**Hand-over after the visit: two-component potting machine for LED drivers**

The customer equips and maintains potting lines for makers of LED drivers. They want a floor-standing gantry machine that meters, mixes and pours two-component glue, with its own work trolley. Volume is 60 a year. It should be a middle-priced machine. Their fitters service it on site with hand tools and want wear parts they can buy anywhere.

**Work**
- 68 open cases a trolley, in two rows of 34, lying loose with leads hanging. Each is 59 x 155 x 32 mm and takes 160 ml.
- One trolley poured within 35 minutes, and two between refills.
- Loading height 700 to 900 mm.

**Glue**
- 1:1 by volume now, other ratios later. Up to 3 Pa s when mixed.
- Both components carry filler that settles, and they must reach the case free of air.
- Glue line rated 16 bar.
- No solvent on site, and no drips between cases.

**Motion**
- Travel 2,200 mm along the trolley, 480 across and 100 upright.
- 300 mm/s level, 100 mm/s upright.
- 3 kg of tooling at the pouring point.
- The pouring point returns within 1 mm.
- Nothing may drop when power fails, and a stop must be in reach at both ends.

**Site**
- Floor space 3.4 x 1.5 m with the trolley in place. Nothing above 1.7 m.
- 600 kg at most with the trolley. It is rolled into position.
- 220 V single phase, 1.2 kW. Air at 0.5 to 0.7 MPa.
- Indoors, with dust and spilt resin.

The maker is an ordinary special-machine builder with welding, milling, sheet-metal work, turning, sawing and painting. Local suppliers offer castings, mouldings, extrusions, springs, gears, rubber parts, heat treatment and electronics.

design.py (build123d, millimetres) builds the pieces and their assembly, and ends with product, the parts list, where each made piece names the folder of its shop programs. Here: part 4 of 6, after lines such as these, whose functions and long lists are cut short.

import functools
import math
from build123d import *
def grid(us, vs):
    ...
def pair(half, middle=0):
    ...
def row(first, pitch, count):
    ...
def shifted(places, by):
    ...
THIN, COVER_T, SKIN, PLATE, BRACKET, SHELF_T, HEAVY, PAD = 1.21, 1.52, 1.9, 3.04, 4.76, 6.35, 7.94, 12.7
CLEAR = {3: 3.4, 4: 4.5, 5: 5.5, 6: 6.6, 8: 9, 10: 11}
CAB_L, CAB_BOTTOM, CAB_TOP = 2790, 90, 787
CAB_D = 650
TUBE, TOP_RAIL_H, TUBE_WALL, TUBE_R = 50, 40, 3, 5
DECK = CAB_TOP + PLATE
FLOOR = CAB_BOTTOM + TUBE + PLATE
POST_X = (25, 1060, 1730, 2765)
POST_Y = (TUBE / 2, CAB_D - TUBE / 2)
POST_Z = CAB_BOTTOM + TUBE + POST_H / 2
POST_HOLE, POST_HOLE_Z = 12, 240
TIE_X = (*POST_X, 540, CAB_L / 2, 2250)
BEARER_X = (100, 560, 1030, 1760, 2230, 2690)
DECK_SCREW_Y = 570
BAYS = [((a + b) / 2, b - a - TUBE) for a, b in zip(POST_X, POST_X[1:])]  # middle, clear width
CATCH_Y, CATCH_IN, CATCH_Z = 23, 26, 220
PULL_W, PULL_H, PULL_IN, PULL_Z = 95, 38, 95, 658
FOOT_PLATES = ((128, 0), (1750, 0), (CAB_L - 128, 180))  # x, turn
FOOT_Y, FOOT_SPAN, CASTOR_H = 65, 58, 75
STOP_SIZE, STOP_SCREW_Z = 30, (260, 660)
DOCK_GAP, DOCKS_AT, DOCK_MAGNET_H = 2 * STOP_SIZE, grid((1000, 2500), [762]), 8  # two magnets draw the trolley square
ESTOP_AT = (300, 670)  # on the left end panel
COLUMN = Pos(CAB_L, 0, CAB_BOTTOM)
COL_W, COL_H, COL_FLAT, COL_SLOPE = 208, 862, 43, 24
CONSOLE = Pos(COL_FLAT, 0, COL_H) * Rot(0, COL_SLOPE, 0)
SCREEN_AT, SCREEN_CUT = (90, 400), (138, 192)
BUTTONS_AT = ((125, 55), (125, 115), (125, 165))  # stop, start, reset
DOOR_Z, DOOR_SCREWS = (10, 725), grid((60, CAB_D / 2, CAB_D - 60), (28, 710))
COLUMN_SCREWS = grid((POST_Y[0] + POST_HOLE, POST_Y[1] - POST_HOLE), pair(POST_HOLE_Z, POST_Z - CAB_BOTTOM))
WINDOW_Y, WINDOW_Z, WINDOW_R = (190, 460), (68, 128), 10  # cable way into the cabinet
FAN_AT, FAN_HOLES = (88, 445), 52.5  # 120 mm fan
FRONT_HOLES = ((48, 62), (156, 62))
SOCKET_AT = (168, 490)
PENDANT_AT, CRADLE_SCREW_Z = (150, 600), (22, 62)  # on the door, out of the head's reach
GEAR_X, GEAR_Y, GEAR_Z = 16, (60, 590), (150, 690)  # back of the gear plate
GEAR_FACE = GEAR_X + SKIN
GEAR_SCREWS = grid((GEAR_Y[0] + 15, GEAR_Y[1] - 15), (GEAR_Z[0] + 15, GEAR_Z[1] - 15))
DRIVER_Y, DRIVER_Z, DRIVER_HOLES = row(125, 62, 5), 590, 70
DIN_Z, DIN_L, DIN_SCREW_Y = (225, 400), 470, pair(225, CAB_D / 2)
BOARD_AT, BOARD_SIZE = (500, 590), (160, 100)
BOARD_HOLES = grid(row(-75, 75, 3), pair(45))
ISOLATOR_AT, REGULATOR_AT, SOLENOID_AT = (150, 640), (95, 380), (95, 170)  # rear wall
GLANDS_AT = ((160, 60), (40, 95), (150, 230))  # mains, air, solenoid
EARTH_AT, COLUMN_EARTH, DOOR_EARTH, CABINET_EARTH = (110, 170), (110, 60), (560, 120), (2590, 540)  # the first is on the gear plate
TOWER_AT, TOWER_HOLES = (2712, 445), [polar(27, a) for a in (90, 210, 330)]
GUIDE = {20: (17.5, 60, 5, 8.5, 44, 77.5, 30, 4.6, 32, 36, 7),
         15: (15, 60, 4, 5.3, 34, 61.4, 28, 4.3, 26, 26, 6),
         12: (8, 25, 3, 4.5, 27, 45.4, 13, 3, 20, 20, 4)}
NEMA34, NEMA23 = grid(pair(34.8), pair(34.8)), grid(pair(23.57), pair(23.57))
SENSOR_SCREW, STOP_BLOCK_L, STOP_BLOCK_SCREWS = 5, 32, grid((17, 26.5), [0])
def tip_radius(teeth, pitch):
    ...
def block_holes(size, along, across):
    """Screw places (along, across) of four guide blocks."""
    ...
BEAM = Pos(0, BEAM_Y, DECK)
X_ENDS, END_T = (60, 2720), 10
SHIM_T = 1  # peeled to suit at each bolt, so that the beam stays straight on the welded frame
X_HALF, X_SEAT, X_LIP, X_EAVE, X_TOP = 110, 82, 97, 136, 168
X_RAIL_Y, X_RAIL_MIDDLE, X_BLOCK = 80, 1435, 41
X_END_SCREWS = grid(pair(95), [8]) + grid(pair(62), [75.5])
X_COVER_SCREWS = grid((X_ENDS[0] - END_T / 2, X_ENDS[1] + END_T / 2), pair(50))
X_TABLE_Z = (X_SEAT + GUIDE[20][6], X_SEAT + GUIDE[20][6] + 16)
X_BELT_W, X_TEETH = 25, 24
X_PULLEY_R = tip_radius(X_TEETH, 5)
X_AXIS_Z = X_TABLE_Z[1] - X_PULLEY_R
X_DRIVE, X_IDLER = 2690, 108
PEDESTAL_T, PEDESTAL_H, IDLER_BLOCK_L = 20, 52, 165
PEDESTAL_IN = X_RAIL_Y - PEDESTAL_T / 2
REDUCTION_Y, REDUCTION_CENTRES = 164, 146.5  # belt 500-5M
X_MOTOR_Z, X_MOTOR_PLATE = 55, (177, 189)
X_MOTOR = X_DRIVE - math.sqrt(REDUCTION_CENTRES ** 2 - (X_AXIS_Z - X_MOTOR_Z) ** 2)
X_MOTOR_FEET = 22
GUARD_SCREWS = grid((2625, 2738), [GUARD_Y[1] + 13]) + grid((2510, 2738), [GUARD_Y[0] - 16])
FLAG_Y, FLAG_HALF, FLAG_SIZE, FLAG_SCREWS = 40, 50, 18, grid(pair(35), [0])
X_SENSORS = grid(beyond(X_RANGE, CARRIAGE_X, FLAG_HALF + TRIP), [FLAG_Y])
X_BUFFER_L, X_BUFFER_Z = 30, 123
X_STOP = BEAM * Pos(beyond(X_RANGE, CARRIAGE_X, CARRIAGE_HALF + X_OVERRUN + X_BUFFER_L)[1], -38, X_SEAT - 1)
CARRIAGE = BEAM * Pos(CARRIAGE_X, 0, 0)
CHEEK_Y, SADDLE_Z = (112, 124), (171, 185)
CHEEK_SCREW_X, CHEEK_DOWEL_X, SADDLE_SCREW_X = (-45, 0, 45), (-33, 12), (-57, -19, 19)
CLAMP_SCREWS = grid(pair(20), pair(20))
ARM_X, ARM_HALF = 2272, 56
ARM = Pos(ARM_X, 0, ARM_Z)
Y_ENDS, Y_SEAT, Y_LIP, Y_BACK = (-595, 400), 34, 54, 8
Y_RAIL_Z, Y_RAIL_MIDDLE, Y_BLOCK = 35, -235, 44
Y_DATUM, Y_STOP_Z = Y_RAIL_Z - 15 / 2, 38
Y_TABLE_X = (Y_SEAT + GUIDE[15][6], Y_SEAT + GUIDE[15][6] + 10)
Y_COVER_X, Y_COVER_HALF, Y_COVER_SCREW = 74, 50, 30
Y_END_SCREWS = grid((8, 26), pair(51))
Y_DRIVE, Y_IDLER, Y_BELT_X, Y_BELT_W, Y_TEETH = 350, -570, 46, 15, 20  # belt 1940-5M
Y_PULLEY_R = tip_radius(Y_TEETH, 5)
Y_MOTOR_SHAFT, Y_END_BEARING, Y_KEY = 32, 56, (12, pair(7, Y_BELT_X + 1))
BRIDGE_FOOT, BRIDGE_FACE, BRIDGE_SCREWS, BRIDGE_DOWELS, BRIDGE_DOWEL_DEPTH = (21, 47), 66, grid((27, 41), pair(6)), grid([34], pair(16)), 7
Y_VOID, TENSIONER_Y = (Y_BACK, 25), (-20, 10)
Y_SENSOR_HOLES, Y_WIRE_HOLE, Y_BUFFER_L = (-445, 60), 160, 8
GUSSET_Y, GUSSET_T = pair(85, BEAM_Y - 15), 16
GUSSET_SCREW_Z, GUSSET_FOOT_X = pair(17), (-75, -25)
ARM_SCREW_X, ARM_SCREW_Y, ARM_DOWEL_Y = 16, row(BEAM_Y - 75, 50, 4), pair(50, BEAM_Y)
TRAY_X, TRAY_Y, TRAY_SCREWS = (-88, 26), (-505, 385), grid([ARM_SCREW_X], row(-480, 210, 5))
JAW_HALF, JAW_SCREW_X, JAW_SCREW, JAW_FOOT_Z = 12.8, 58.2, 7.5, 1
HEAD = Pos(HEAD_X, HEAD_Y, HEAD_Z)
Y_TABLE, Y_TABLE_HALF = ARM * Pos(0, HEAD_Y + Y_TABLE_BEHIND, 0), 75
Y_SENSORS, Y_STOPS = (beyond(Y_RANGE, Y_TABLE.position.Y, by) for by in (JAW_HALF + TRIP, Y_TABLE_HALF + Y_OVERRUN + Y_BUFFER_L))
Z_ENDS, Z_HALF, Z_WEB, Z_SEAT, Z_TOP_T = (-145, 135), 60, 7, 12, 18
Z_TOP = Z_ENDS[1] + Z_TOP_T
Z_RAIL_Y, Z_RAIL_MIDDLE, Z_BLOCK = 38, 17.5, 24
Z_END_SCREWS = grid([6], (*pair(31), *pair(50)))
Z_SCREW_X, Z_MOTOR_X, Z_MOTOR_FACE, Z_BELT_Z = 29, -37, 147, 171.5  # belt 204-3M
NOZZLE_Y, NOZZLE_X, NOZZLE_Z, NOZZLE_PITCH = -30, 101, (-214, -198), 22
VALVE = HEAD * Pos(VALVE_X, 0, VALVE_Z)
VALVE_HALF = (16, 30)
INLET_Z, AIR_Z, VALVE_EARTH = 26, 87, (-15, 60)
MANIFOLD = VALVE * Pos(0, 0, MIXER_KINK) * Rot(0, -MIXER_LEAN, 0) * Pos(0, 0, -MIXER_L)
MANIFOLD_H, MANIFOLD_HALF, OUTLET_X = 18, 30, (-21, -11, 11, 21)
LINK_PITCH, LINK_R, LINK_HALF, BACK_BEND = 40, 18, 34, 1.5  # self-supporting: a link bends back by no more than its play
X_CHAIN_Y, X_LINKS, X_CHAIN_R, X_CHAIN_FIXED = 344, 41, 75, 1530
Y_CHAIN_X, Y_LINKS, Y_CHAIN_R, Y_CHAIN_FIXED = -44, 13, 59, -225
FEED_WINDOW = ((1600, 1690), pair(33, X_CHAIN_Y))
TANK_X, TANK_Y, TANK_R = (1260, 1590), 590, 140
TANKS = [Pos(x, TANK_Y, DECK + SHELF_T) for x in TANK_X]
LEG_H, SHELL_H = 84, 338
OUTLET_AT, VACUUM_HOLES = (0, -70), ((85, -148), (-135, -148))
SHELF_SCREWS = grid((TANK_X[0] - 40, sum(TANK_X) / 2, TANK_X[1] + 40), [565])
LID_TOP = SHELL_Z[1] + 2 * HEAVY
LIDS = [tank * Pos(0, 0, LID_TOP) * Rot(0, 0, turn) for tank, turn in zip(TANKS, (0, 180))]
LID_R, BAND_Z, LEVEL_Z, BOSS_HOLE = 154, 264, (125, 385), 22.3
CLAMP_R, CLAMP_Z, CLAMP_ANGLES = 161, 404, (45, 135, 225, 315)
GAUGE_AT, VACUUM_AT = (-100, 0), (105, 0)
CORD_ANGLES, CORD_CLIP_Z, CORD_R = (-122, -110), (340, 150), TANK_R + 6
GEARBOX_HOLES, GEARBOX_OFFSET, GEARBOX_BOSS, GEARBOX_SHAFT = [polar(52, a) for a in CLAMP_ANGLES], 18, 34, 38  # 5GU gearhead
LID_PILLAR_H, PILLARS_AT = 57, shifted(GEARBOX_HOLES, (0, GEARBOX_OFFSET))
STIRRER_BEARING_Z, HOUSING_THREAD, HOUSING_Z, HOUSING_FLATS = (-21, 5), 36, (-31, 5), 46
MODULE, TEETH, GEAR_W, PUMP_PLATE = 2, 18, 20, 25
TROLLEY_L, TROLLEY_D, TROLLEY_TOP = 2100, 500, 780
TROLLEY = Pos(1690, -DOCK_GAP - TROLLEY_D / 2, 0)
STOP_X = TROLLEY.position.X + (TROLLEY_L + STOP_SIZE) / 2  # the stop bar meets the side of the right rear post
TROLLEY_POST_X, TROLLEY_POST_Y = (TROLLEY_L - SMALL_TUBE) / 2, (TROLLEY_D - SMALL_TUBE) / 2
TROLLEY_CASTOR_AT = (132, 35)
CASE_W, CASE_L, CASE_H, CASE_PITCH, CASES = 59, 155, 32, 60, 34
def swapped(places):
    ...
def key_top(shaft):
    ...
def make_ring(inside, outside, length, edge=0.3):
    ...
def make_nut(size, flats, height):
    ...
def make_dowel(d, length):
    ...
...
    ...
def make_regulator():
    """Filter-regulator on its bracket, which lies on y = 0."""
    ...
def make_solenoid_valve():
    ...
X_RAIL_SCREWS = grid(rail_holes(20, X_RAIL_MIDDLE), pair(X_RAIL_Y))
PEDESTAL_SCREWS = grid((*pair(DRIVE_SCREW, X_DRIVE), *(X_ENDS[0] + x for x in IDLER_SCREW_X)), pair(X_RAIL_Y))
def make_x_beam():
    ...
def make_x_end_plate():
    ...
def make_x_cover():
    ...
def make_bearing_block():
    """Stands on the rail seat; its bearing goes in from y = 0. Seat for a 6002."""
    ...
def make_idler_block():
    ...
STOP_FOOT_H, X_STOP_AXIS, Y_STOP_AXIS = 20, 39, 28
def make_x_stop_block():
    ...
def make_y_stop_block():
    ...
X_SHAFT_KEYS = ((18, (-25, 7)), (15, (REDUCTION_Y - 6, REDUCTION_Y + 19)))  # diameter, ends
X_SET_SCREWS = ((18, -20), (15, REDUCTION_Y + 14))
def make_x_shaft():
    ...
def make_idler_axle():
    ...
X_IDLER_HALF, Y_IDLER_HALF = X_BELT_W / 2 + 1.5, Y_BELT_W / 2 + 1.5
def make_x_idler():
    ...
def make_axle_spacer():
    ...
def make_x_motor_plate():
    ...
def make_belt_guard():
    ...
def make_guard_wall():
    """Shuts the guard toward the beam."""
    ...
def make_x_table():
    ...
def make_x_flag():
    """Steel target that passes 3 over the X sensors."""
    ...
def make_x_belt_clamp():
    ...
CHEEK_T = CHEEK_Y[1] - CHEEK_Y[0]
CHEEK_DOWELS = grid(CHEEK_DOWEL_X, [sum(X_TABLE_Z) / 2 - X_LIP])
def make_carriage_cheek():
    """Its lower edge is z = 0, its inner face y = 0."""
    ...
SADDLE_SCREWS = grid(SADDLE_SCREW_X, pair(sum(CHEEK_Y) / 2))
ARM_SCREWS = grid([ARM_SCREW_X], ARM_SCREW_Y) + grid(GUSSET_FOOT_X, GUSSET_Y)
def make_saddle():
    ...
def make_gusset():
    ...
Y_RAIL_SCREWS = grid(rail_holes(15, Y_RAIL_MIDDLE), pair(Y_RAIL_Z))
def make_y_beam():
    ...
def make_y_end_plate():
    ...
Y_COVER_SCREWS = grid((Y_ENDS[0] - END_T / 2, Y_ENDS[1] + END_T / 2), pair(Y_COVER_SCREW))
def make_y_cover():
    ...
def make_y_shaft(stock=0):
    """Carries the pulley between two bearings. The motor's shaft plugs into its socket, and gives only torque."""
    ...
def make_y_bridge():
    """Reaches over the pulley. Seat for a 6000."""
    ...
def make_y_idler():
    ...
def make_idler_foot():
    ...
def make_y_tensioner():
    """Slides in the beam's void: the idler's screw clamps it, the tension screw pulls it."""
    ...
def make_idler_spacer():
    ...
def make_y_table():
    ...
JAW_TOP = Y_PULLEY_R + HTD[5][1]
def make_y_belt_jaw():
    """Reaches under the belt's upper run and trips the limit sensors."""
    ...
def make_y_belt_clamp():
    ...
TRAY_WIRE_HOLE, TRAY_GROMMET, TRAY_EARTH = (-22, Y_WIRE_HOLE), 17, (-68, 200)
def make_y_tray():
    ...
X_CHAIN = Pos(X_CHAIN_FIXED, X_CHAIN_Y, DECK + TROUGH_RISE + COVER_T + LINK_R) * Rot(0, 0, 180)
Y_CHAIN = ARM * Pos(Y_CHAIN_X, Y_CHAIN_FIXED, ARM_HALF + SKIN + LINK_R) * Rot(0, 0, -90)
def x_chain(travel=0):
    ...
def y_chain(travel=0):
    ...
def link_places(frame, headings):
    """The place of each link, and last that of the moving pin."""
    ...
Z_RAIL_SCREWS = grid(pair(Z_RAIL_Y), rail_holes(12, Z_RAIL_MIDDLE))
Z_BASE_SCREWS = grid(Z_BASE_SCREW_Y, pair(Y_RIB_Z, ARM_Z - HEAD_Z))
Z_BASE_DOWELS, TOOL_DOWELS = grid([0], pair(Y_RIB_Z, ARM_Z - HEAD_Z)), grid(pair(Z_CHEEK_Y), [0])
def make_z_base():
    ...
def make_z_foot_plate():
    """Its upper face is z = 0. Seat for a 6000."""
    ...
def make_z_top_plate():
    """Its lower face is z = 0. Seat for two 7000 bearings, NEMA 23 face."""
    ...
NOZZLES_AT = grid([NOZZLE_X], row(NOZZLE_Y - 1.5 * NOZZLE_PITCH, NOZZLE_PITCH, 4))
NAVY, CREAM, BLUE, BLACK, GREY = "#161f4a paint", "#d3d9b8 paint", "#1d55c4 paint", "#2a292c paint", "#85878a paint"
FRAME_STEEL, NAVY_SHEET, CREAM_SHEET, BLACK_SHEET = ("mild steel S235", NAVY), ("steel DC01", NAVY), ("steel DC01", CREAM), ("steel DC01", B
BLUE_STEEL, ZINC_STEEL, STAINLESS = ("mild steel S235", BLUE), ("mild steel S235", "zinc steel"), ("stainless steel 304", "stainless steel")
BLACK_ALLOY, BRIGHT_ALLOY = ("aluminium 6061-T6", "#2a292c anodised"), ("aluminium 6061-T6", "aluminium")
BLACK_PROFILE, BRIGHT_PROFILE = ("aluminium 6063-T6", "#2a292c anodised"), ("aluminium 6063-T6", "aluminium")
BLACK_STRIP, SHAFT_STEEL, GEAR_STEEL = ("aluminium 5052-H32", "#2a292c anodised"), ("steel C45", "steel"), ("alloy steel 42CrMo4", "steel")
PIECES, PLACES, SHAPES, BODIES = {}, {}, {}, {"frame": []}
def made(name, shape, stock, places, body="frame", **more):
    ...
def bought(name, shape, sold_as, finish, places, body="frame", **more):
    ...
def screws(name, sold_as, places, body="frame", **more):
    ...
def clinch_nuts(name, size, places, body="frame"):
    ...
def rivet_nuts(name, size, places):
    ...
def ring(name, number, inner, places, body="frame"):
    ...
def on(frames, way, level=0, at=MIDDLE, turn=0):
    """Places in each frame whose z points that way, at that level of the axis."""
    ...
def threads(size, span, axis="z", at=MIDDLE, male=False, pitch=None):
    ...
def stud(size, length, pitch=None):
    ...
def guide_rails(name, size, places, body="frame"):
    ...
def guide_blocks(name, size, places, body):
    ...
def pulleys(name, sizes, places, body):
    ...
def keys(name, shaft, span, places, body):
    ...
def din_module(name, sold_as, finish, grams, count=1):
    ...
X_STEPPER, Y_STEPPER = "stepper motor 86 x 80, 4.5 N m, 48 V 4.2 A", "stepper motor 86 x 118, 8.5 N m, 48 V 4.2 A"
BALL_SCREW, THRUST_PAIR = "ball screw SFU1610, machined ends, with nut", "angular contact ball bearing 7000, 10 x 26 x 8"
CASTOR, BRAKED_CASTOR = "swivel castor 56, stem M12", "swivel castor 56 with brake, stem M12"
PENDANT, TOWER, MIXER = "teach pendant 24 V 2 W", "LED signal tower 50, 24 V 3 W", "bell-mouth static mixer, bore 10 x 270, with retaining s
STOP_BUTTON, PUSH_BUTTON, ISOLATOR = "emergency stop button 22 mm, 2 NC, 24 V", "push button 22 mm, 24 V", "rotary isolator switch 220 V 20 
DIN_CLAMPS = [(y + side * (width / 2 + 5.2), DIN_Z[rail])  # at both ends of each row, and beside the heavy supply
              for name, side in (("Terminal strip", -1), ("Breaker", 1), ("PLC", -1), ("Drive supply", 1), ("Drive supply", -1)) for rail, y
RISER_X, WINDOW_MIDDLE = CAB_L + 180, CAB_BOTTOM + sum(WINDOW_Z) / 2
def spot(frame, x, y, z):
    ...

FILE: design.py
def to_column(x, y, lane):
    """Down to the cabinet's floor at (x, y), along it and through the window, in one of its lanes."""
    floor, lane_y = FLOOR + 4, WINDOW_Y[0] + 12 + 9 * lane
    past_pumps = [(x - 25, 75 + lane, floor), (TANK_X[1] + 120, 75 + lane, floor)] if x < TANK_X[1] else []
    joins_at = max(x, TANK_X[1] + 120) + 130
    along = [(joins_at, lane_y, floor), (CAB_L - 220, lane_y, floor)] if joins_at < CAB_L - 300 else []
    return (x, y, floor), *past_pumps, *along, (CAB_L - 50, lane_y, WINDOW_MIDDLE), (RISER_X, lane_y, WINDOW_MIDDLE)


def down_chain(bodies, places, lane, lift):
    """Through a chain from its moving pin to its fixed pin, lane from its middle and lift toward the inside of its bend;
    bodies begins with the one that holds the fixed end."""
    return [item for body, place in zip(bodies[::-1], places[::-1]) for item in (body, spot(place, 0, lane, lift))]


if __name__ == "__main__":
    WORLD = Pos()
    X, Y, Z = "x carriage", "y carriage", "z slide"
    STIRRERS, PUMP_GEARS, PUMP_IDLERS = ["stirrer A", "stirrer B"], ["pump A", "pump B"], ["pump A idler", "pump B idler"]
    X_LINK_BODIES, Y_LINK_BODIES = [f"x link {k + 1}" for k in range(X_LINKS)], [f"y link {k + 1}" for k in range(Y_LINKS)]

    foot_plates = [Pos(x, y, CAB_BOTTOM - HEAVY) * Rot(0, 0, turn) for x, turn in FOOT_PLATES for y in (FOOT_Y, CAB_D - FOOT_Y)]
    castors = [Pos(p.position) for p in on(foot_plates, "+z", 0, [(FOOT_SPAN, 0)])]
    catch_strips = [Pos(x - side * bay / 2, CATCH_Y, POST_Z) * Rot(0, 90 - 90 * side, 0) for x, bay in BAYS for side in (1, -1)]
    panels = [Pos(x, 0, CAB_BOTTOM + TUBE) for x, _ in BAYS]
    rear_panels = [Pos(x, CAB_D, POST_Z) for x, _ in BAYS]
    trolley_castors = on(TROLLEY, "+z", CASTOR_H, grid(pair(TROLLEY_POST_X - TROLLEY_CASTOR_AT[0]), pair(TROLLEY_POST_Y - TROLLEY_CASTOR_AT[1])), 90)
    trolley_corners = grid(pair(TROLLEY_POST_X), pair(TROLLEY_POST_Y))
    trolley_ties = row(-TROLLEY_POST_X, TROLLEY_POST_X / 2, 5)
    front_row, rear_row = (on(TROLLEY, "+z", TROLLEY_TOP + THIN, grid(row(-970, CASE_PITCH, CASES), [y])) for y in (-248, 70))
    pendant = [COLUMN * Pos(COL_W + COVER_T, *PENDANT_AT) * Rot(0, 0, 90)]
    stop_buttons = on(COLUMN * CONSOLE, "+z", 0, BUTTONS_AT[:1]) + on(WORLD, "-x", -THIN, [ESTOP_AT])
    push_buttons = on(COLUMN * CONSOLE, "+z", 0, BUTTONS_AT[1:])
    isolator = on(COLUMN, "+y", CAB_D, [ISOLATOR_AT])
    glands = on(COLUMN, "+y", CAB_D, GLANDS_AT)
    plug = Pos(glands[0].position.X, CAB_D + 170, 0)
    socket = on(COLUMN, "-y", 0, [SOCKET_AT])
    tower = Pos(*TOWER_AT, DECK)
    earths = (on(COLUMN, "+x", GEAR_FACE, [EARTH_AT]) + on(COLUMN, "-y", CAB_D - SKIN, [COLUMN_EARTH]) + on(COLUMN, "-x", COL_W, [DOOR_EARTH])
              + on(WORLD, "+z", FLOOR, [CABINET_EARTH]) + on(WORLD, "-z", CAB_TOP, [CABINET_EARTH]) + on(ARM, "+z", ARM_HALF + SKIN, [TRAY_EARTH]))
    earthed_bodies = ["frame"] * 5 + [X]

    x_drive, x_idler = (BEAM * Pos(x, 0, X_AXIS_Z) for x in (X_DRIVE, X_IDLER))
    x_motor = BEAM * Pos(X_MOTOR, 0, X_MOTOR_Z)
    x_bearings = on(x_drive, "-y", -PEDESTAL_IN) + on(x_drive, "+y", PEDESTAL_IN)
    x_idler_bearings = on(x_idler, "+y", -X_IDLER_HALF) + on(x_idler, "-y", X_IDLER_HALF)
    reduction = x_drive * Pos(0, REDUCTION_Y, 0) * Rot(0, -math.degrees(math.atan2(X_MOTOR_Z - X_AXIS_Z, X_MOTOR - X_DRIVE)), 0)
    y_drive, y_idler = (ARM * Pos(0, y, 0) for y in (Y_DRIVE, Y_IDLER))
    y_idler_bearings = on(y_idler, "+x", Y_BELT_X - Y_IDLER_HALF) + on(y_idler, "-x", Y_BELT_X + Y_IDLER_HALF)
    z_screw, z_motor = (HEAD * Pos(x, 0, 0) for x in (Z_SCREW_X, Z_MOTOR_X))
    thrust_pair = on(z_screw, "+z", Z_ENDS[1]) + on(z_screw, "+z", Z_ENDS[1] + 8)
    x_links, y_links = link_places(X_CHAIN, x_chain()), link_places(Y_CHAIN, y_chain())
    fixed_ends = [chain * Rot(0, 0, 180) for chain in (X_CHAIN, Y_CHAIN)]
    moving_ends = [Pos(x_links[-1].position), Pos(y_links[-1].position) * Rot(0, 0, 90)]
    pins = lambda links: [p for link in links for p in on(link, "+y", LINK_HALF - 6.3) + on(link, "-y", 6.3 - LINK_HALF)]

    tops = on(TANKS, "+z", LID_TOP)
    stirrer_outputs = on(tops, "+z", LID_PILLAR_H + BRACKET)
    stirrer_motors = [output * Pos(0, side * GEARBOX_OFFSET, 0) for output, side in zip(stirrer_outputs, (1, -1))]
    cord_sides = [tank * Rot(0, 0, angle) for tank, angle in zip(TANKS, CORD_ANGLES)]
    clamps = [tank * Rot(0, 0, angle) * Pos(CLAMP_R, 0, CLAMP_Z) for tank in TANKS for angle in CLAMP_ANGLES]
    sensor_bosses = on(TANKS, "-y", 3 - TANK_R, grid([0], LEVEL_Z))
    outlets = on(TANKS, "+z", LEG_H, [OUTLET_AT])
    gauges = on(LIDS, "+z", 0, [GAUGE_AT])
    vacuum_elbows = [Pos(p.position) * Rot(0, 0, math.degrees(math.atan2(v, x + u - p.position.X))) for p, x, (u, v) in zip(on(LIDS, "+z", 0, [VACUUM_AT]), TANK_X, VACUUM_HOLES)]
    stirrer_bearings = [p for top in tops for way, z in zip(("+z", "-z"), STIRRER_BEARING_Z) for p in on(top, way, z)]
    pump_back = 2 * PUMP_PLATE + GEAR_W
    glue_elbows = on(VALVE, "-y", -VALVE_HALF[1], [(0, INLET_Z)], 90) + on(VALVE, "+y", VALVE_HALF[1], [(0, INLET_Z)], -90)
    air_elbow = on(VALVE, "+x", VALVE_HALF[0], [(0, AIR_Z)], 180)
    valve_earth, = on(VALVE, "-x", -VALVE_HALF[0], [VALVE_EARTH])
    hose_tails = on(MANIFOLD, "-z", -MANIFOLD_H, grid(OUTLET_X, [0])) + on(HEAD, "+z", NOZZLE_Z[1], NOZZLES_AT)

    assembly = Compound(children=[
        # Cabinet
        *made("Frame rail", make_frame_rail(), FRAME_STEEL, on(WORLD, "+z", CAB_BOTTOM + TUBE / 2, grid([CAB_L / 2], POST_Y))),  # Frame rail
        *made("Top rail", make_top_rail(), FRAME_STEEL, on(WORLD, "+z", CAB_TOP - TOP_RAIL_H / 2, grid([CAB_L / 2], POST_Y))),  # Top rail
        *made("Frame tie", make_frame_tie(), FRAME_STEEL, on(WORLD, "+z", CAB_BOTTOM + TUBE / 2, grid(TIE_X, [CAB_D / 2]))),  # Frame tie
        *made("Frame post", make_frame_post(), FRAME_STEEL, on(WORLD, "+z", POST_Z, grid(POST_X[:-1], POST_Y)) + on(WORLD, "+z", POST_Z, [(POST_X[-1], POST_Y[1])], -90)),  # Frame post
        *made("Stop post", make_stop_post(), FRAME_STEEL, [Pos(POST_X[-1], POST_Y[0], POST_Z)]),  # Stop post
        *made("Bearer", make_bearer(), FRAME_STEEL, on(WORLD, "-z", CAB_TOP, grid(BEARER_X, [CAB_D / 2]), -90)),  # Bearer
        *made("Floor pan", make_floor_pan(), FRAME_STEEL, [Pos(0, 0, FLOOR - PLATE)]),  # Floor pan
        *made("Foot plate", make_foot_plate(), FRAME_STEEL, foot_plates),  # Foot plate
        *made("Catch strip", make_catch_strip(), FRAME_STEEL, catch_strips),  # Catch strip
        *bought("Levelling foot", make_foot(), "levelling foot M16 x 90", "blackened steel", on(foot_plates, "+z", HEAVY - CAB_BOTTOM, [(-FOOT_SPAN, 0)]), grams=330, threads=threads(16, (26, 115), male=True)),  # Levelling foot
        *bought("Foot locknut", make_nut(16, 24, 8), "ISO4035 M16", "zinc steel", on(foot_plates, "-z", 0, [(-FOOT_SPAN, 0)])),  # Foot locknut
        *bought("Castor fork", make_castor_fork(False), CASTOR, "zinc steel", castors, grams=260, threads=threads(12, (0, 14), male=True)),  # Castor fork
        *bought("Castor wheel", make_castor_wheel(), CASTOR, "black plastic", on(castors, "+y", 0, [(-25, 28 - CASTOR_H)]), grams=90),  # Castor wheel
        *bought("Castor nut", make_nut(12, 18, 6), "ISO4035 M12", "zinc steel", on(castors, "+z", HEAVY)),  # Castor nut
        *made("Deck", make_deck(), ("mild steel S235", GREY), [Pos(0, 0, CAB_TOP)]),  # Deck
        *bought("Grommet", make_grommet(GROMMET_HOLE, PLATE), "rubber grommet 24 for hole 32", "black rubber", on(WORLD, "+z", CAB_TOP, GROMMETS_AT), material="rubber"),  # Grommet
        *bought("Deck grommet strip", make_edge_trim(*FEED_WINDOW, PLATE, "z"), "grommet strip for 3 mm sheet", "black rubber", PLACES["Deck"], material="rubber"),  # Deck grommet strip
        *clinch_nuts("Deck nut", 4, on(WORLD, "-z", CAB_TOP, SMALL_DECK_SCREWS)),  # Deck nut
        *clinch_nuts("Shelf nut", 6, on(WORLD, "-z", CAB_TOP, SHELF_SCREWS)),  # Shelf nut
        *clinch_nuts("Floor nut", 6, on(WORLD, "-z", FLOOR - PLATE, FLOOR_SCREWS)),  # Floor nut
        *screws("Deck screw", "ISO7380 M5x10", on(WORLD, "+z", DECK, grid(BEARER_X, [DECK_SCREW_Y]))),  # Deck screw
        *bought("Magnetic catch", make_magnetic_catch(), "pot magnet 20 with stud M5", "zinc steel", on(catch_strips, "-y", 0, grid([CATCH_IN], pair(CATCH_Z))), grams=50, threads=stud(5, 6)),  # Magnetic catch
        *made("Wide front panel", make_wide_front_panel(), CREAM_SHEET, panels[::2]),  # Wide front panel
        *made("Middle front panel", make_middle_front_panel(), CREAM_SHEET, panels[1:2]),  # Middle front panel
        *bought("Recessed pull", make_recessed_pull(), "snap-in recessed pull 95 x 38", "#e4e6d8 plastic", [Pos(u, 0, PULL_Z) for x, bay in BAYS for u in pair(bay / 2 - PULL_IN, x)], material="ABS"),  # Recessed pull
        *bought("Card holder", make_card_holder(), "self-adhesive instruction card holder", "#e6eae6 plastic", [Pos(361, 0, 638)], material="acrylic"),  # Card holder
        *bought("Document pocket", make_stuck_plate(194, 258, 1), "self-adhesive document pocket", "#dfe8f0 plastic", [Pos(332, 0, 406)], material="PVC"),  # Document pocket
        *made("Wide rear panel", make_wide_rear_panel(), CREAM_SHEET, rear_panels[::2]),  # Wide rear panel
        *made("Middle rear panel", make_middle_rear_panel(), CREAM_SHEET, rear_panels[1:2]),  # Middle rear panel
        *made("End panel", make_end_panel(), NAVY_SHEET, [Pos(0, 0, CAB_BOTTOM)]),  # End panel
        *screws("Rear panel screw", "ISO7380 M5x12", [p for x, bay in BAYS for p in on(WORLD, "+y", CAB_D + THIN, grid(pair((bay + TUBE) / 2 - POST_HOLE, x), pair(POST_HOLE_Z, POST_Z)))]),  # Rear panel screw
        *screws("End panel screw", "ISO7380 M5x12", on(Pos(0, 0, CAB_BOTTOM), "-x", -THIN, COLUMN_SCREWS)),  # End panel screw
        *made("Stop spacer", make_stop_spacer(), BRIGHT_PROFILE, on(WORLD, "+z", STOP_TOP, grid([STOP_X], row(-STOP_SIZE / 2, -STOP_SIZE, 2)))),  # Stop spacer
        *made("Stop bar", make_stop_bar(), BRIGHT_PROFILE, [Pos(STOP_X, -DOCK_GAP - STOP_SIZE / 2, STOP_TOP)]),  # Stop bar
        *screws("Stop bar screw", "ISO4762 M5x90", on(WORLD, "-y", -DOCK_GAP - STOP_SIZE / 2 - 6.5, grid([STOP_X], STOP_SCREW_Z))),  # Stop bar screw
        *rivet_nuts("Stop rivet nut", 5, on(WORLD, "-y", 0, grid([STOP_X], STOP_SCREW_Z))),  # Stop rivet nut
        *made("Dock boss", make_dock_boss(), FRAME_STEEL, on(WORLD, "-y", 0, DOCKS_AT)),  # Dock boss
        *bought("Dock magnet", make_dock_magnet(), "neodymium pot magnet 25 x 8 with stud M6", "zinc steel", on(WORLD, "-y", DOCK_MAGNET_H - DOCK_GAP, DOCKS_AT), grams=30, threads=stud(6, 10)),  # Dock magnet
        # Column and controls
        *made("Column body", make_column_body(), NAVY_SHEET, [COLUMN]),  # Column body
        *bought("Column grommet strip", make_edge_trim(WINDOW_Y, WINDOW_Z, SKIN, "x"), "grommet strip for 2 mm sheet", "black rubber", [COLUMN], material="rubber"),  # Column grommet strip
        *made("Column front", make_column_front(), NAVY_SHEET, [COLUMN]),  # Column front

        *made("Column rear", make_column_rear(), NAVY_SHEET, [COLUMN * Pos(0, CAB_D - SKIN, 0)]),  # Column rear
        *made("Console", make_console(), NAVY_SHEET, [COLUMN]),  # Console
        *made("Plate boss", make_plate_boss(), FRAME_STEEL, on(COLUMN, "+x", SKIN, GEAR_SCREWS)),  # Plate boss
        *screws("Column screw", "ISO4762 M5x12", on(COLUMN, "+x", SKIN, COLUMN_SCREWS)),  # Column screw
        *rivet_nuts("Post rivet nut", 5, on(PLACES["Rear panel screw"] + PLACES["End panel screw"], "+z", -THIN) + on(COLUMN, "+x", 0, COLUMN_SCREWS)),  # Post rivet nut
        *clinch_nuts("Column nut", 4, on(COLUMN, "-x", COL_W - SKIN, DOOR_SCREWS) + on(COLUMN, "-x", COL_W, CRADLE_SCREWS) + on(COLUMN, "-y", CAB_D - SKIN, REGULATOR_SCREWS + SOLENOID_SCREWS)),  # Column nut
        *bought("Blind grommet", make_grommet(FRONT_HOLE, SKIN, True), "blind rubber grommet for hole 22", "black rubber", on(COLUMN, "+y", 0, FRONT_HOLES), material="rubber"),  # Blind grommet
        *made("Column door", make_column_door(), NAVY_SHEET, [COLUMN * Pos(COL_W, 0, 0)]),  # Column door
        *screws("Door screw", "ISO7380 M4x8", on(COLUMN, "+x", COL_W + COVER_T, DOOR_SCREWS)),  # Door screw
        *made("Gear plate", make_gear_plate(), ("galvanised steel DX51D", "zinc steel"), [COLUMN * Pos(GEAR_X, 0, 0)]),  # Gear plate
        *screws("Gear plate screw", "ISO4762 M6x12", on(COLUMN, "+x", GEAR_FACE, GEAR_SCREWS)),  # Gear plate screw
        *clinch_nuts("Device nut", 4, on(COLUMN, "-x", GEAR_X, DRIVER_SCREWS + grid(DIN_SCREW_Y, DIN_Z))),  # Device nut
        *clinch_nuts("Standoff nut", 3, on(COLUMN, "-x", GEAR_X, shifted(BOARD_HOLES, BOARD_AT))),  # Standoff nut
        *screws("Earth stud", "ISO7380 M4x10", [p for place, t in zip(earths, (SKIN, SKIN, COVER_T, PLATE, PLATE, SKIN)) for p in on(place, "-z", -t)], earthed_bodies, finish="zinc steel"),  # Earth stud
        *bought("Toothed washer", make_ring(4.3, 8, 0.8, 0.1), "toothed lock washer DIN 6798 for M4", "zinc steel", earths, earthed_bodies, material="steel"),  # Toothed washer
        *bought("Earth lug", make_ring(4.3, 9, 1), "ring terminal M4 for 1.5 mm2", "tin", on(earths, "+z", 0.8), earthed_bodies, material="copper"),  # Earth lug
        *bought("Earth nut", make_nut(4, 7, 3.2), "ISO4032 M4", "zinc steel", on(earths, "+z", 1.8), earthed_bodies),  # Earth nut
        *bought("Stepper driver", make_stepper_driver(), "stepper driver DM860, 48 V 7.2 A", BLACK, on(COLUMN, "+x", GEAR_FACE, grid(DRIVER_Y, [DRIVER_Z]), 90), grams=570),  # Stepper driver
        *bought("DIN rail", make_din_rail(), "DIN rail 35 x 7.5 x 470", "zinc steel", on(COLUMN, "+x", GEAR_FACE, grid([CAB_D / 2], DIN_Z), 90), material="steel"),  # DIN rail
        *screws("Device screw", "ISO7380 M4x8", on(COLUMN, "+x", GEAR_FACE + 3, DRIVER_SCREWS) + on(COLUMN, "+x", GEAR_FACE + 1, grid(DIN_SCREW_Y, DIN_Z))),  # Device screw
        *din_module("Terminal strip", "terminal strip 24 A with earth terminals", "grey plastic", 300),  # Terminal strip
        *din_module("Relay block", "relay block, four relays 250 V 10 A, coils 24 V", "#2d5fa8 plastic", 200),  # Relay block
        *din_module("Contactor", "contactor 18 A with mirror contact, coil 24 V", "dark grey plastic", 480, 2),  # Contactor
        *din_module("Mains filter", "mains filter 250 V 10 A", "grey plastic", 300),  # Mains filter
        *din_module("Breaker", "residual-current circuit breaker (fuse) 220 V 10 A, 30 mA", "white plastic", 220),  # Breaker
        *din_module("Drive supply", "power supply 220 V to 48 V 10 A", "aluminium", 1500),  # Drive supply
        *din_module("Control supply", "power supply 220 V to 24 V 5 A", "aluminium", 600),  # Control supply
        *din_module("Safety relay", "two-channel safety relay 24 V, four safety contacts", "yellow plastic", 200),  # Safety relay
        *din_module("PLC", "PLC 24 V, 16 inputs, 2 analogue inputs, 16 transistor outputs", "light grey plastic", 550),  # PLC
        *bought("Rail end clamp", make_din_module(10, 50, 38), "end clamp (clip) for 35 mm DIN rail", "grey plastic", on(COLUMN, "+x", GEAR_FACE, DIN_CLAMPS, 90), grams=12, material="PC-ABS V0"),  # Rail end clamp
        *bought("Board standoff", make_board_standoff(), "hexagon standoff M3 x 10, male and female", "brass", on(COLUMN, "+x", GEAR_FACE, shifted(BOARD_HOLES, BOARD_AT)), grams=2, threads=stud(3, 5) + threads(3, (10, 3))),  # Board standoff
        *made("Motion board", make_motion_board(), ("FR4", "green plastic"), on(COLUMN, "+x", GEAR_FACE + 10, [BOARD_AT], 90)),  # Motion board
        *screws("Board screw", "ISO7380 M3x6", on(COLUMN, "+x", GEAR_FACE + 11.6, shifted(BOARD_HOLES, BOARD_AT))),  # Board screw
        *bought("Fan", make_fan(), "fan 120 x 25, 24 V 3 W", "black plastic", on(COLUMN, "+y", SKIN, [FAN_AT]), grams=160, threads=threads(4, (0, 25), at=grid(pair(FAN_HOLES), pair(FAN_HOLES)))),  # Fan
        *bought("Fan guard", make_fan_guard(), "wire finger guard 120", "chrome", on(COLUMN, "-y", 0, [FAN_AT]), grams=40),  # Fan guard
        *screws("Fan screw", "ISO7380 M4x16", on(COLUMN, "-y", -1.6, FAN_SCREWS)),  # Fan screw
        *bought("Touch screen", make_touch_screen(), "touch screen 7 inch, 24 V 6 W", "black plastic", on(COLUMN * CONSOLE, "+z", 0, [SCREEN_AT]), grams=520, material="ABS"),  # Touch screen
        *bought("Stop button", make_button_head(True), STOP_BUTTON, "red plastic", stop_buttons, grams=45, threads=stud(22, 16, 1)),  # Stop button
        *bought("Stop contacts", make_contact_block(), STOP_BUTTON, "black plastic", [p * Pos(0, 0, -t) for p, t in zip(stop_buttons, (SKIN, THIN))], grams=35, threads=threads(22, (0, -15), pitch=1)),  # Stop contacts
        *bought("Push button", make_button_head(False), PUSH_BUTTON, "green plastic", push_buttons, grams=25, threads=stud(22, 16, 1)),  # Push button
        *bought("Button contacts", make_contact_block(), PUSH_BUTTON, "black plastic", on(push_buttons, "+z", -SKIN), grams=30, threads=threads(22, (0, -15), pitch=1)),  # Button contacts
        *bought("Isolator knob", make_isolator_knob(), ISOLATOR, "red plastic", isolator, grams=40, threads=stud(22, 16, 1)),  # Isolator knob
        *bought("Isolator", make_contact_block(), ISOLATOR, "black plastic", on(isolator, "+z", -SKIN), grams=80, threads=threads(22, (0, -15), pitch=1)),  # Isolator
        *bought("Gland", make_gland(), "GLAND M16", "black plastic", glands),  # Gland
        *bought("Mains plug", make_mains_plug(), "mains plug 220 V 10 A with earth, on a cord 3 x 1.5 mm2", "black plastic", [plug], grams=60),  # Mains plug
        *bought("Pendant socket", make_pendant_socket(), "keyed circular connector GX16, socket and plug", "chrome", socket, grams=30, threads=stud(16, 14, 1.5)),  # Pendant socket
        *bought("Gland nut", make_nut(16, 24, 8), "ISO4035 M16x1.5", "zinc steel", on(glands + socket, "-z", -SKIN)),  # Gland nut
        *bought("Air regulator", make_regulator(), "air filter-regulator G1/4 with gauge, bracket and inlet plug", "light grey paint", [COLUMN * Pos(REGULATOR_AT[0], CAB_D, REGULATOR_AT[1])], grams=380),  # Air regulator
        *screws("Regulator screw", "ISO7380 M4x8", on(COLUMN, "+y", CAB_D + 2, REGULATOR_SCREWS)),  # Regulator screw
        *bought("Solenoid valve", make_solenoid_valve(), "solenoid air valve 3/2, 24 V 3 W", "aluminium", [COLUMN * Pos(SOLENOID_AT[0], CAB_D + 22, SOLENOID_AT[1])], grams=200),  # Solenoid valve
        *screws("Solenoid screw", "ISO4762 M4x30", on(COLUMN, "+y", CAB_D + 22, SOLENOID_SCREWS)),  # Solenoid screw
        *made("Cradle", make_cradle(), BLACK_SHEET, pendant),  # Cradle
        *screws("Cradle screw", "ISO7380 M4x8", on(COLUMN, "+x", COL_W + 2 * COVER_T, CRADLE_SCREWS)),  # Cradle screw
        *bought("Pendant case", make_pendant_case(), PENDANT, "#c9cec6 plastic", pendant, grams=260),  # Pendant case
        *bought("Pendant bezel", make_pendant_bezel(), PENDANT, "black plastic", pendant, grams=5),  # Pendant bezel
        *bought("Pendant screen", make_pendant_screen(), PENDANT, "#3f7fe8 plastic", pendant, grams=25),  # Pendant screen
        *bought("Pendant keypad", make_pendant_keypad(), PENDANT, "#b4c6c8 plastic", pendant, grams=20),  # Pendant keypad
        *bought("Tower base", make_tower_base(), TOWER, "white plastic", [tower], grams=260, threads=threads(3, (TOWER_CAP_Z - 1, TOWER_CAP_Z - 12))),  # Tower base
        *bought("Green lens", make_ring(8.2, 50, TOWER_LENS_H, 1), TOWER, "#10d0a0 plastic", on(tower, "+z", TOWER_LENS_Z), grams=45),  # Green lens
        *bought("Amber lens", make_ring(8.2, 50, TOWER_LENS_H, 1), TOWER, "#f5b20a plastic", on(tower, "+z", TOWER_LENS_Z + TOWER_LENS_H), grams=45),  # Amber lens
        *bought("Red lens", make_ring(8.2, 50, TOWER_LENS_H, 1), TOWER, "#ee1c2e plastic", on(tower, "+z", TOWER_LENS_Z + 2 * TOWER_LENS_H), grams=45),  # Red lens
        *bought("Tower cap", make_tower_cap(), TOWER, "white plastic", on(tower, "+z", TOWER_CAP_Z), grams=10),  # Tower cap
        *screws("Tower cap screw", "ISO7380 M3x16", on(tower, "+z", TOWER_CAP_Z + 6)),  # Tower cap screw
        *screws("Tower screw", "ISO4762 M4x10", on(tower, "+z", 4, TOWER_HOLES)),  # Tower screw
        # X module
        *bought("Beam shim", make_ring(CLEAR[10], 40, SHIM_T, 0.1), "laminated shim washer 11 x 40 x 1", "stainless steel", on(BEAM, "+z", 0, grid(BEARER_X, pair(X_RAIL_Y))), material="stainless steel 304"),  # Beam shim
        *made("X beam", make_x_beam(), BLACK_PROFILE, [BEAM]),  # X beam
        *bought("Warning plate", make_stuck_plate(133, 80, 0.5), "self-adhesive aluminium warning plate", "aluminium", [BEAM * Pos(2268, -X_HALF, 47)], material="aluminium 5052-H32"),  # Warning plate
        *screws("Beam bolt", "ISO4762 M10x20", on(BEAM, "-z", -PLATE - 5, grid(BEARER_X, pair(X_RAIL_Y)))),  # Beam bolt
        *guide_rails("X rail", 20, on(BEAM, "+z", X_SEAT, grid([X_RAIL_MIDDLE], pair(X_RAIL_Y)))),  # X rail
        *screws("X rail screw", "ISO4762 M5x20", on(BEAM, "+z", X_SEAT + GUIDE[20][0] - GUIDE[20][3], X_RAIL_SCREWS)),  # X rail screw
        *made("X end plate", make_x_end_plate(), BLACK_ALLOY, [BEAM * Pos(X_ENDS[0], 0, 0) * Rot(0, 0, 180), BEAM * Pos(X_ENDS[1], 0, 0)]),  # X end plate
        *screws("X end screw", "ISO4762 M5x16", on(PLACES["X end plate"], "+x", END_T - 5, X_END_SCREWS)),  # X end screw
        *made("X cover", make_x_cover(), ("aluminium 6063-T6", "#85878a anodised"), [BEAM]),  # X cover
        *screws("X cover screw", "ISO7380 M4x10", on(BEAM, "+z", X_TOP, X_COVER_SCREWS)),  # X cover screw
        *made("Bearing block", make_bearing_block(), BRIGHT_ALLOY, [BEAM * Pos(X_DRIVE, 0, X_SEAT) * Rot(0, 0, turn) * Pos(0, PEDESTAL_IN, 0) for turn in (180, 0)]),  # Bearing block
        *made("Idler block", make_idler_block(), BRIGHT_ALLOY, on(BEAM, "+z", X_SEAT, grid(X_ENDS[:1], pair(X_RAIL_Y)))),  # Idler block
        *screws("Block bolt", "ISO4762 M6x65", on(BEAM, "+z", X_SEAT + PEDESTAL_H, PEDESTAL_SCREWS)),  # Block bolt
        *ring("X bearing outer", "6002", False, x_bearings),  # X bearing outer
        *ring("X bearing inner", "6002", True, x_bearings, "x shaft"),  # X bearing inner
        *made("X shaft", make_x_shaft(), SHAFT_STEEL, on(x_drive, "+y"), "x shaft"),  # X shaft
        *pulleys("X drive pulley", (X_TEETH, 5, X_BELT_W, 18, 33, 12, 5, -20), on(x_drive, "+y"), "x shaft"),  # X drive pulley
        *pulleys("X large pulley", (60, 5, 15, 15, 40, 10, 5, -14), on(x_drive, "-y", REDUCTION_Y), "x shaft"),  # X large pulley
        *keys("X drive key", *X_SHAFT_KEYS[0], PLACES["X shaft"], "x shaft"),  # X drive key
        *keys("X reduction key", *X_SHAFT_KEYS[1], PLACES["X shaft"], "x shaft"),  # X reduction key
        *screws("X shaft set screw", "ISO4026 M5x6", [p for d, y in X_SET_SCREWS for p in on(x_drive, "+x", key_top(d) + 6, [(y, 0)])], "x shaft"),  # X shaft set screw
        *made("X motor plate", make_x_motor_plate(), BLACK_ALLOY, [BEAM * Pos(X_MOTOR, X_MOTOR_PLATE[0], 0)]),  # X motor plate
        *screws("X motor plate screw", "ISO4762 M6x12", on(BEAM, "-z", -PLATE, grid(pair(X_MOTOR_FEET, X_MOTOR), [sum(X_MOTOR_PLATE) / 2]))),  # X motor plate screw
        *bought("X motor", make_stepper_case(86, 80), X_STEPPER, BLACK, on(x_motor, "-y", X_MOTOR_PLATE[1], turn=90), grams=1700),  # X motor
        *bought("X rotor", make_stepper_rotor(86, 80, 35), X_STEPPER, "steel", on(x_motor, "-y", X_MOTOR_PLATE[1]), "x rotor", grams=600),  # X rotor
        *screws("X motor screw", "ISO4762 M6x20", on(x_motor, "+y", X_MOTOR_PLATE[1] + 10, NEMA34)),  # X motor screw
        *pulleys("X motor pulley", (20, 5, 15, 14, 28, 10, 5, -14), on(x_motor, "-y", REDUCTION_Y), "x rotor"),  # X motor pulley
        *screws("X motor set screw", "ISO4026 M5x6", on(x_motor, "+x", key_top(14) + 6, [(REDUCTION_Y + 14, 0)]), "x rotor"),  # X motor set screw
        *bought("Reduction belt", make_belt(tip_radius(60, 5), tip_radius(20, 5), REDUCTION_CENTRES, 15, 5), "timing belt HTD 500-5M-15", "black rubber", on(reduction, "-y"), material="rubber"),  # Reduction belt
        *made("Belt guard", make_belt_guard(), BLACK_SHEET, [BEAM]),  # Belt guard
        *made("Guard wall", make_guard_wall(), BLACK_SHEET, [BEAM]),  # Guard wall
        *screws("Guard screw", "ISO7380 M4x8", on(BEAM, "+z", COVER_T, GUARD_SCREWS)),  # Guard screw
        *made("Idler axle", make_idler_axle(), SHAFT_STEEL, on(x_idler, "+y")),  # Idler axle
        *made("Axle spacer", make_axle_spacer(), BRIGHT_ALLOY, on(x_idler, "-y", -X_IDLER_HALF) + on(x_idler, "+y", X_IDLER_HALF)),  # Axle spacer
        *ring("X idler bearing inner", "6902", True, x_idler_bearings),  # X idler bearing inner
        *ring("X idler bearing outer", "6902", False, x_idler_bearings, "x idler"),  # X idler bearing outer
        *bought("X idler", make_x_idler(), "toothed idler pulley HTD 5M, 24 teeth, 25 wide, flanged, for two bearings 6902", "aluminium", on(x_idler, "+y"), "x idler", material="aluminium 6061-T6"),  # X idler
        *screws("Tension screw", "ISO4762 M6x65", on(BEAM, "-x", X_ENDS[0] - END_T, grid(pair(X_RAIL_Y), [X_AXIS_Z]))),  # Tension screw
        *bought("X belt", make_belt(X_PULLEY_R, X_PULLEY_R, X_DRIVE - X_IDLER, X_BELT_W, 5), "steel-cord timing belt HTD 5M-25, open length of 1057 teeth", "light grey rubber", on(x_idler, "-y"), material="TPU", grams=620),  # X belt
        *made("X stop block", make_x_stop_block(), BLACK_ALLOY, [X_STOP]),  # X stop block
        *screws("X stop screw", "ISO4762 M5x30", on(X_STOP, "+z", STOP_FOOT_H, STOP_BLOCK_SCREWS)),  # X stop screw
        *bought("X buffer", make_buffer(X_BUFFER_L), "polyurethane buffer 20 x 30, stud M6", "#b98a3c rubber", on(BEAM, "+x", X_ENDS[0] + IDLER_BLOCK_L, [(-X_RAIL_Y, X_BUFFER_Z)]) + on(X_STOP, "-x", 0, [(0, X_STOP_AXIS)]), grams=16, threads=stud(6, 7)),  # X buffer
        *bought("X sensor", make_limit_sensor(), "inductive proximity sensor 24 V, flat, senses 5 mm over its top", "#d8d8d0 plastic", on(BEAM, "+z", X_SEAT - 1, X_SENSORS, -90), grams=15),  # X sensor
        *screws("X sensor screw", "ISO4762 M3x12", on(PLACES["X sensor"], "+z", 6, grid(pair(SENSOR_SCREW), [0]))),  # X sensor screw
        # X carriage and Y arm
        *guide_blocks("X block", 20, on(CARRIAGE, "+z", X_SEAT, swapped(grid(pair(X_RAIL_Y), pair(X_BLOCK)))), X),  # X block
        *made("X table", make_x_table(), BLACK_ALLOY, on(CARRIAGE, "+z", X_TABLE_Z[0]), X),  # X table
        *screws("X block screw", "ISO4762 M5x16", on(CARRIAGE, "+z", X_TABLE_Z[1] - 6, block_holes(20, X_BLOCK, X_RAIL_Y)), X),  # X block screw
        *made("X flag", make_x_flag(), ZINC_STEEL, [CARRIAGE * Pos(0, FLAG_Y, X_TABLE_Z[0] - FLAG_SIZE / 2)], X),  # X flag
        *screws("Flag screw", "ISO4762 M5x25", on(CARRIAGE, "+z", X_TABLE_Z[1], shifted(FLAG_SCREWS, (0, FLAG_Y))), X),  # Flag screw
        *made("X belt clamp", make_x_belt_clamp(), BRIGHT_ALLOY, on(CARRIAGE, "+z", X_TABLE_Z[1]), X),  # X belt clamp
        *screws("X clamp screw", "ISO4762 M5x20", on(CARRIAGE, "+z", X_TABLE_Z[1] + 8, CLAMP_SCREWS), X),  # X clamp screw
        *made("Carriage cheek", make_carriage_cheek(), BLACK_ALLOY, [CARRIAGE * Rot(0, 0, turn) * Pos(0, CHEEK_Y[0], X_LIP) for turn in (180, 0)], X),  # Carriage cheek
        *bought("Cheek dowel", make_dowel(5, 16), "ISO2338 5x16", "steel", on(PLACES["Carriage cheek"], "+y", -7, CHEEK_DOWELS), X),  # Cheek dowel
        *screws("Cheek screw", "ISO4762 M6x16", on(PLACES["Carriage cheek"], "+y", CHEEK_T - 6.5, grid(CHEEK_SCREW_X, [sum(X_TABLE_Z) / 2 - X_LIP])), X),  # Cheek screw
        *made("Saddle", make_saddle(), BLACK_ALLOY, on(CARRIAGE, "+z", SADDLE_Z[0]), X),  # Saddle
        *screws("Saddle screw", "ISO4762 M6x25", on(CARRIAGE, "+z", SADDLE_Z[1], SADDLE_SCREWS), X),  # Saddle screw
        *made("Gusset", make_gusset(), BLACK_ALLOY, on(ARM, "+z", 0, grid([0], GUSSET_Y)), X),  # Gusset
        *made("Y beam", make_y_beam(), BLACK_PROFILE, [ARM], X),  # Y beam
        *bought("Arm dowel", make_dowel(5, 20), "ISO2338 5x20", "steel", on(ARM, "-z", 10 - ARM_HALF, grid([ARM_SCREW_X], ARM_DOWEL_Y)), X),  # Arm dowel
        *screws("Arm screw", "ISO4762 M6x16", on(ARM, "-z", -ARM_HALF - 7, ARM_SCREWS), X),  # Arm screw
        *screws("Gusset screw", "ISO4762 M6x20", on(ARM, "+x", Y_BACK, grid(GUSSET_Y, GUSSET_SCREW_Z)), X),  # Gusset screw
        *guide_rails("Y rail", 15, on(ARM, "+x", Y_SEAT, grid([Y_RAIL_MIDDLE], pair(Y_RAIL_Z)), 90), X),  # Y rail
        *screws("Y rail screw", "ISO4762 M4x20", on(ARM, "+x", Y_SEAT + GUIDE[15][0] - GUIDE[15][3], Y_RAIL_SCREWS), X),  # Y rail screw
        *made("Y end plate", make_y_end_plate(), BLACK_ALLOY, [ARM * Pos(0, Y_ENDS[0], 0) * Rot(180, 0, 0), ARM * Pos(0, Y_ENDS[1], 0)], X),  # Y end plate
        *screws("Y end screw", "ISO4762 M4x16", on(PLACES["Y end plate"], "+y", END_T - 4.5, Y_END_SCREWS), X),  # Y end screw
        *made("Y cover", make_y_cover(), BLACK_STRIP, [ARM * Pos(Y_COVER_X, 0, 0)], X),  # Y cover
        *screws("Y cover screw", "ISO7380 M4x10", on(ARM, "+x", Y_COVER_X + PLATE, Y_COVER_SCREWS), X),  # Y cover screw
        *bought("Y motor", make_stepper_case(86, 118), Y_STEPPER, BLACK, on(y_drive, "+x"), X, grams=2700),  # Y motor
        *bought("Y rotor", make_stepper_rotor(86, 118, Y_MOTOR_SHAFT), Y_STEPPER, "steel", on(y_drive, "+x"), "y rotor", grams=1000),  # Y rotor
        *screws("Y motor screw", "ISO4762 M6x20", on(y_drive, "-x", -10, NEMA34), X),  # Y motor screw
        *made("Y shaft", make_y_shaft(), SHAFT_STEEL, on(y_drive, "+x"), "y rotor"),  # Y shaft
        *ring("Y bearing outer", "6805", False, on(y_drive, "-x", Y_SEAT - 1), X),  # Y bearing outer
        *ring("Y bearing inner", "6805", True, on(y_drive, "-x", Y_SEAT - 1), "y rotor"),  # Y bearing inner
        *keys("Y key", *Y_KEY, PLACES["Y shaft"], "y rotor"),  # Y key
        *pulleys("Y pulley", (Y_TEETH, 5, Y_BELT_W, Y_KEY[0], 26, 0, 4, 0), on(y_drive, "+x", Y_BELT_X), "y rotor"),  # Y pulley
        *screws("Y set screw", "ISO4026 M4x5", on(PLACES["Y pulley"], "+x", key_top(Y_KEY[0]) + 5), "y rotor"),  # Y set screw
        *ring("Y end bearing outer", "6000", False, on(y_drive, "+x", Y_END_BEARING), X),  # Y end bearing outer
        *ring("Y end bearing inner", "6000", True, on(y_drive, "+x", Y_END_BEARING), "y rotor"),  # Y end bearing inner
        *made("Y bridge", make_y_bridge(), BRIGHT_ALLOY, [y_drive], X),  # Y bridge
        *bought("Bridge dowel", make_dowel(5, 12), "ISO2338 5x12", "steel", on(y_drive, "+x", Y_SEAT - 8, BRIDGE_DOWELS), X),  # Bridge dowel
        *screws("Bridge screw", "ISO4762 M5x40", on(y_drive, "+x", BRIDGE_FACE, BRIDGE_SCREWS), X),  # Bridge screw
        *made("Y tensioner", make_y_tensioner(), BRIGHT_ALLOY, [y_idler], X),  # Y tensioner
        *screws("Y tension screw", "ISO4762 M5x16", on(PLACES["Y end plate"][0], "+y", END_T - 5, [(sum(Y_VOID) / 2, 0)]), X),  # Y tension screw
        *made("Idler foot", make_idler_foot(), STAINLESS, on(y_idler, "+x", Y_SEAT - 1), X),  # Idler foot
        *made("Idler spacer", make_idler_spacer(), STAINLESS, on(y_idler, "+x", Y_BELT_X - 2) + on(y_idler, "+x", Y_BELT_X + Y_IDLER_HALF), X),  # Idler spacer
        *ring("Y idler bearing inner", "608", True, y_idler_bearings, X),  # Y idler bearing inner
        *ring("Y idler bearing outer", "608", False, y_idler_bearings, "y idler"),  # Y idler bearing outer
        *bought("Y idler", make_y_idler(), "toothed idler pulley HTD 5M, 20 teeth, 15 wide, flanged, for two bearings 608", "aluminium", on(y_idler, "+x", Y_BELT_X), "y idler", material="aluminium 6061-T6"),  # Y idler
        *screws("Y idler screw", "ISO4762 M8x45", on(y_idler, "+x", Y_BELT_X + Y_IDLER_HALF + 4), X),  # Y idler screw
        *bought("Y belt", make_belt(Y_PULLEY_R, Y_PULLEY_R, Y_DRIVE - Y_IDLER, Y_BELT_W, 5), "endless steel-cord timing belt HTD 1940-5M-15", "light grey rubber", on(y_idler, "+x", Y_BELT_X, turn=90), X, material="TPU", grams=140),  # Y belt

        *made("Y stop block", make_y_stop_block(), BLACK_ALLOY, [p for y, turn in zip(Y_STOPS, pair(90)) for p in on(ARM, "+x", Y_SEAT, [(y, Y_STOP_Z)], turn)], X),  # Y stop block
        *screws("Y stop screw", "ISO4762 M5x30", on(PLACES["Y stop block"], "+z", STOP_FOOT_H, STOP_BLOCK_SCREWS), X),  # Y stop screw
        *bought("Y buffer", make_buffer(Y_BUFFER_L), "polyurethane buffer 20 x 8, stud M6", "#b98a3c rubber", on(PLACES["Y stop block"], "-x", 0, [(0, Y_STOP_AXIS)]), X, grams=8, threads=stud(6, 7)),  # Y buffer
        *bought("Y sensor", make_limit_sensor(), "inductive proximity sensor 24 V, flat, senses 5 mm over its top", "#d8d8d0 plastic", on(ARM, "+x", Y_SEAT - 1, grid(Y_SENSORS, [0]), 180), X, grams=15),  # Y sensor
        *screws("Y sensor screw", "ISO4762 M3x12", on(PLACES["Y sensor"], "+z", 6, grid(pair(SENSOR_SCREW), [0])), X),  # Y sensor screw
        *made("Y tray", make_y_tray(), ("steel DC01", "#c4c6c8 paint"), on(ARM, "+z", ARM_HALF), X),  # Y tray
        *screws("Tray screw", "ISO7380 M5x10", on(ARM, "+z", ARM_HALF + SKIN, TRAY_SCREWS), X),  # Tray screw
        *bought("Tray grommet", make_grommet(TRAY_GROMMET, SKIN), "rubber grommet 9 for hole 17", "black rubber", on(ARM, "+z", ARM_HALF, [TRAY_WIRE_HOLE]), X, material="rubber"),  # Tray grommet
        # Y carriage and Z module
        *guide_blocks("Y block", 15, on(Y_TABLE, "+x", Y_SEAT, swapped(grid(pair(Y_RAIL_Z), pair(Y_BLOCK))), 90), Y),  # Y block
        *made("Y table", make_y_table(), BLACK_ALLOY, [Y_TABLE], Y),  # Y table
        *screws("Y block screw", "ISO4762 M4x10", on(Y_TABLE, "+x", Y_TABLE_X[1] - 5, block_holes(15, Y_BLOCK, Y_RAIL_Z)), Y),  # Y block screw
        *made("Y belt jaw", make_y_belt_jaw(), BRIGHT_ALLOY, [Y_TABLE], Y),  # Y belt jaw
        *screws("Jaw screw", "ISO4762 M4x12", on(Y_TABLE, "+x", Y_TABLE_X[1] - 5, grid(pair(JAW_SCREW), [JAW_FOOT_Z])), Y),  # Jaw screw
        *made("Y belt clamp", make_y_belt_clamp(), STAINLESS, on(Y_TABLE, "+z", JAW_TOP), Y),  # Y belt clamp
        *screws("Y clamp screw", "ISO4762 M3x10", on(Y_TABLE, "+z", JAW_TOP + PLATE, grid([JAW_SCREW_X], pair(JAW_SCREW))), Y),  # Y clamp screw
        *made("Z base", make_z_base(), BLACK_ALLOY, [HEAD], Y),  # Z base
        *screws("Z base screw", "ISO4762 M5x16", on(HEAD, "+x", Z_SEAT - 6, Z_BASE_SCREWS), Y),  # Z base screw
        *bought("Z base dowel", make_dowel(5, 12), "ISO2338 5x12", "steel", on(HEAD, "+x", -7, Z_BASE_DOWELS), Y),  # Z base dowel
        *guide_rails("Z rail", 12, on(HEAD, "+x", Z_SEAT, grid(pair(Z_RAIL_Y), [Z_RAIL_MIDDLE])), Y),  # Z rail
        *screws("Z rail screw", "ISO4762 M3x10", on(HEAD, "+x", Z_SEAT + GUIDE[12][0] - GUIDE[12][3], Z_RAIL_SCREWS), Y),  # Z rail screw
        *made("Z foot plate", make_z_foot_plate(), BLACK_ALLOY, on(HEAD, "+z", Z_ENDS[0]), Y),  # Z foot plate
        *screws("Z foot screw", "ISO4762 M5x16", on(HEAD, "-z", Z_ENDS[0] - 5, Z_END_SCREWS), Y),  # Z foot screw
        *made("Z top plate", make_z_top_plate(), BLACK_ALLOY, on(HEAD, "+z", Z_ENDS[1]), Y),  # Z top plate
        *screws("Z top screw", "ISO4762 M5x20", on(HEAD, "+z", Z_TOP - 9, Z_END_SCREWS), Y),  # Z top screw
        *ring("Z foot bearing outer", "6000", False, on(z_screw, "-z", Z_ENDS[0]), Y),  # Z foot bearing outer
        *ring("Z foot bearing inner", "6000", True, on(z_screw, "-z", Z_ENDS[0]), "z screw"),  # Z foot bearing inner
        *bought("Thrust bearing outer", make_bearing_ring("6000", False), THRUST_PAIR, "steel", thrust_pair, Y, grams=13),  # Thrust bearing outer
        *bought("Thrust bearing inner", make_bearing_ring("6000", True), THRUST_PAIR, "steel", thrust_pair, "z screw", grams=6),  # Thrust bearing inner
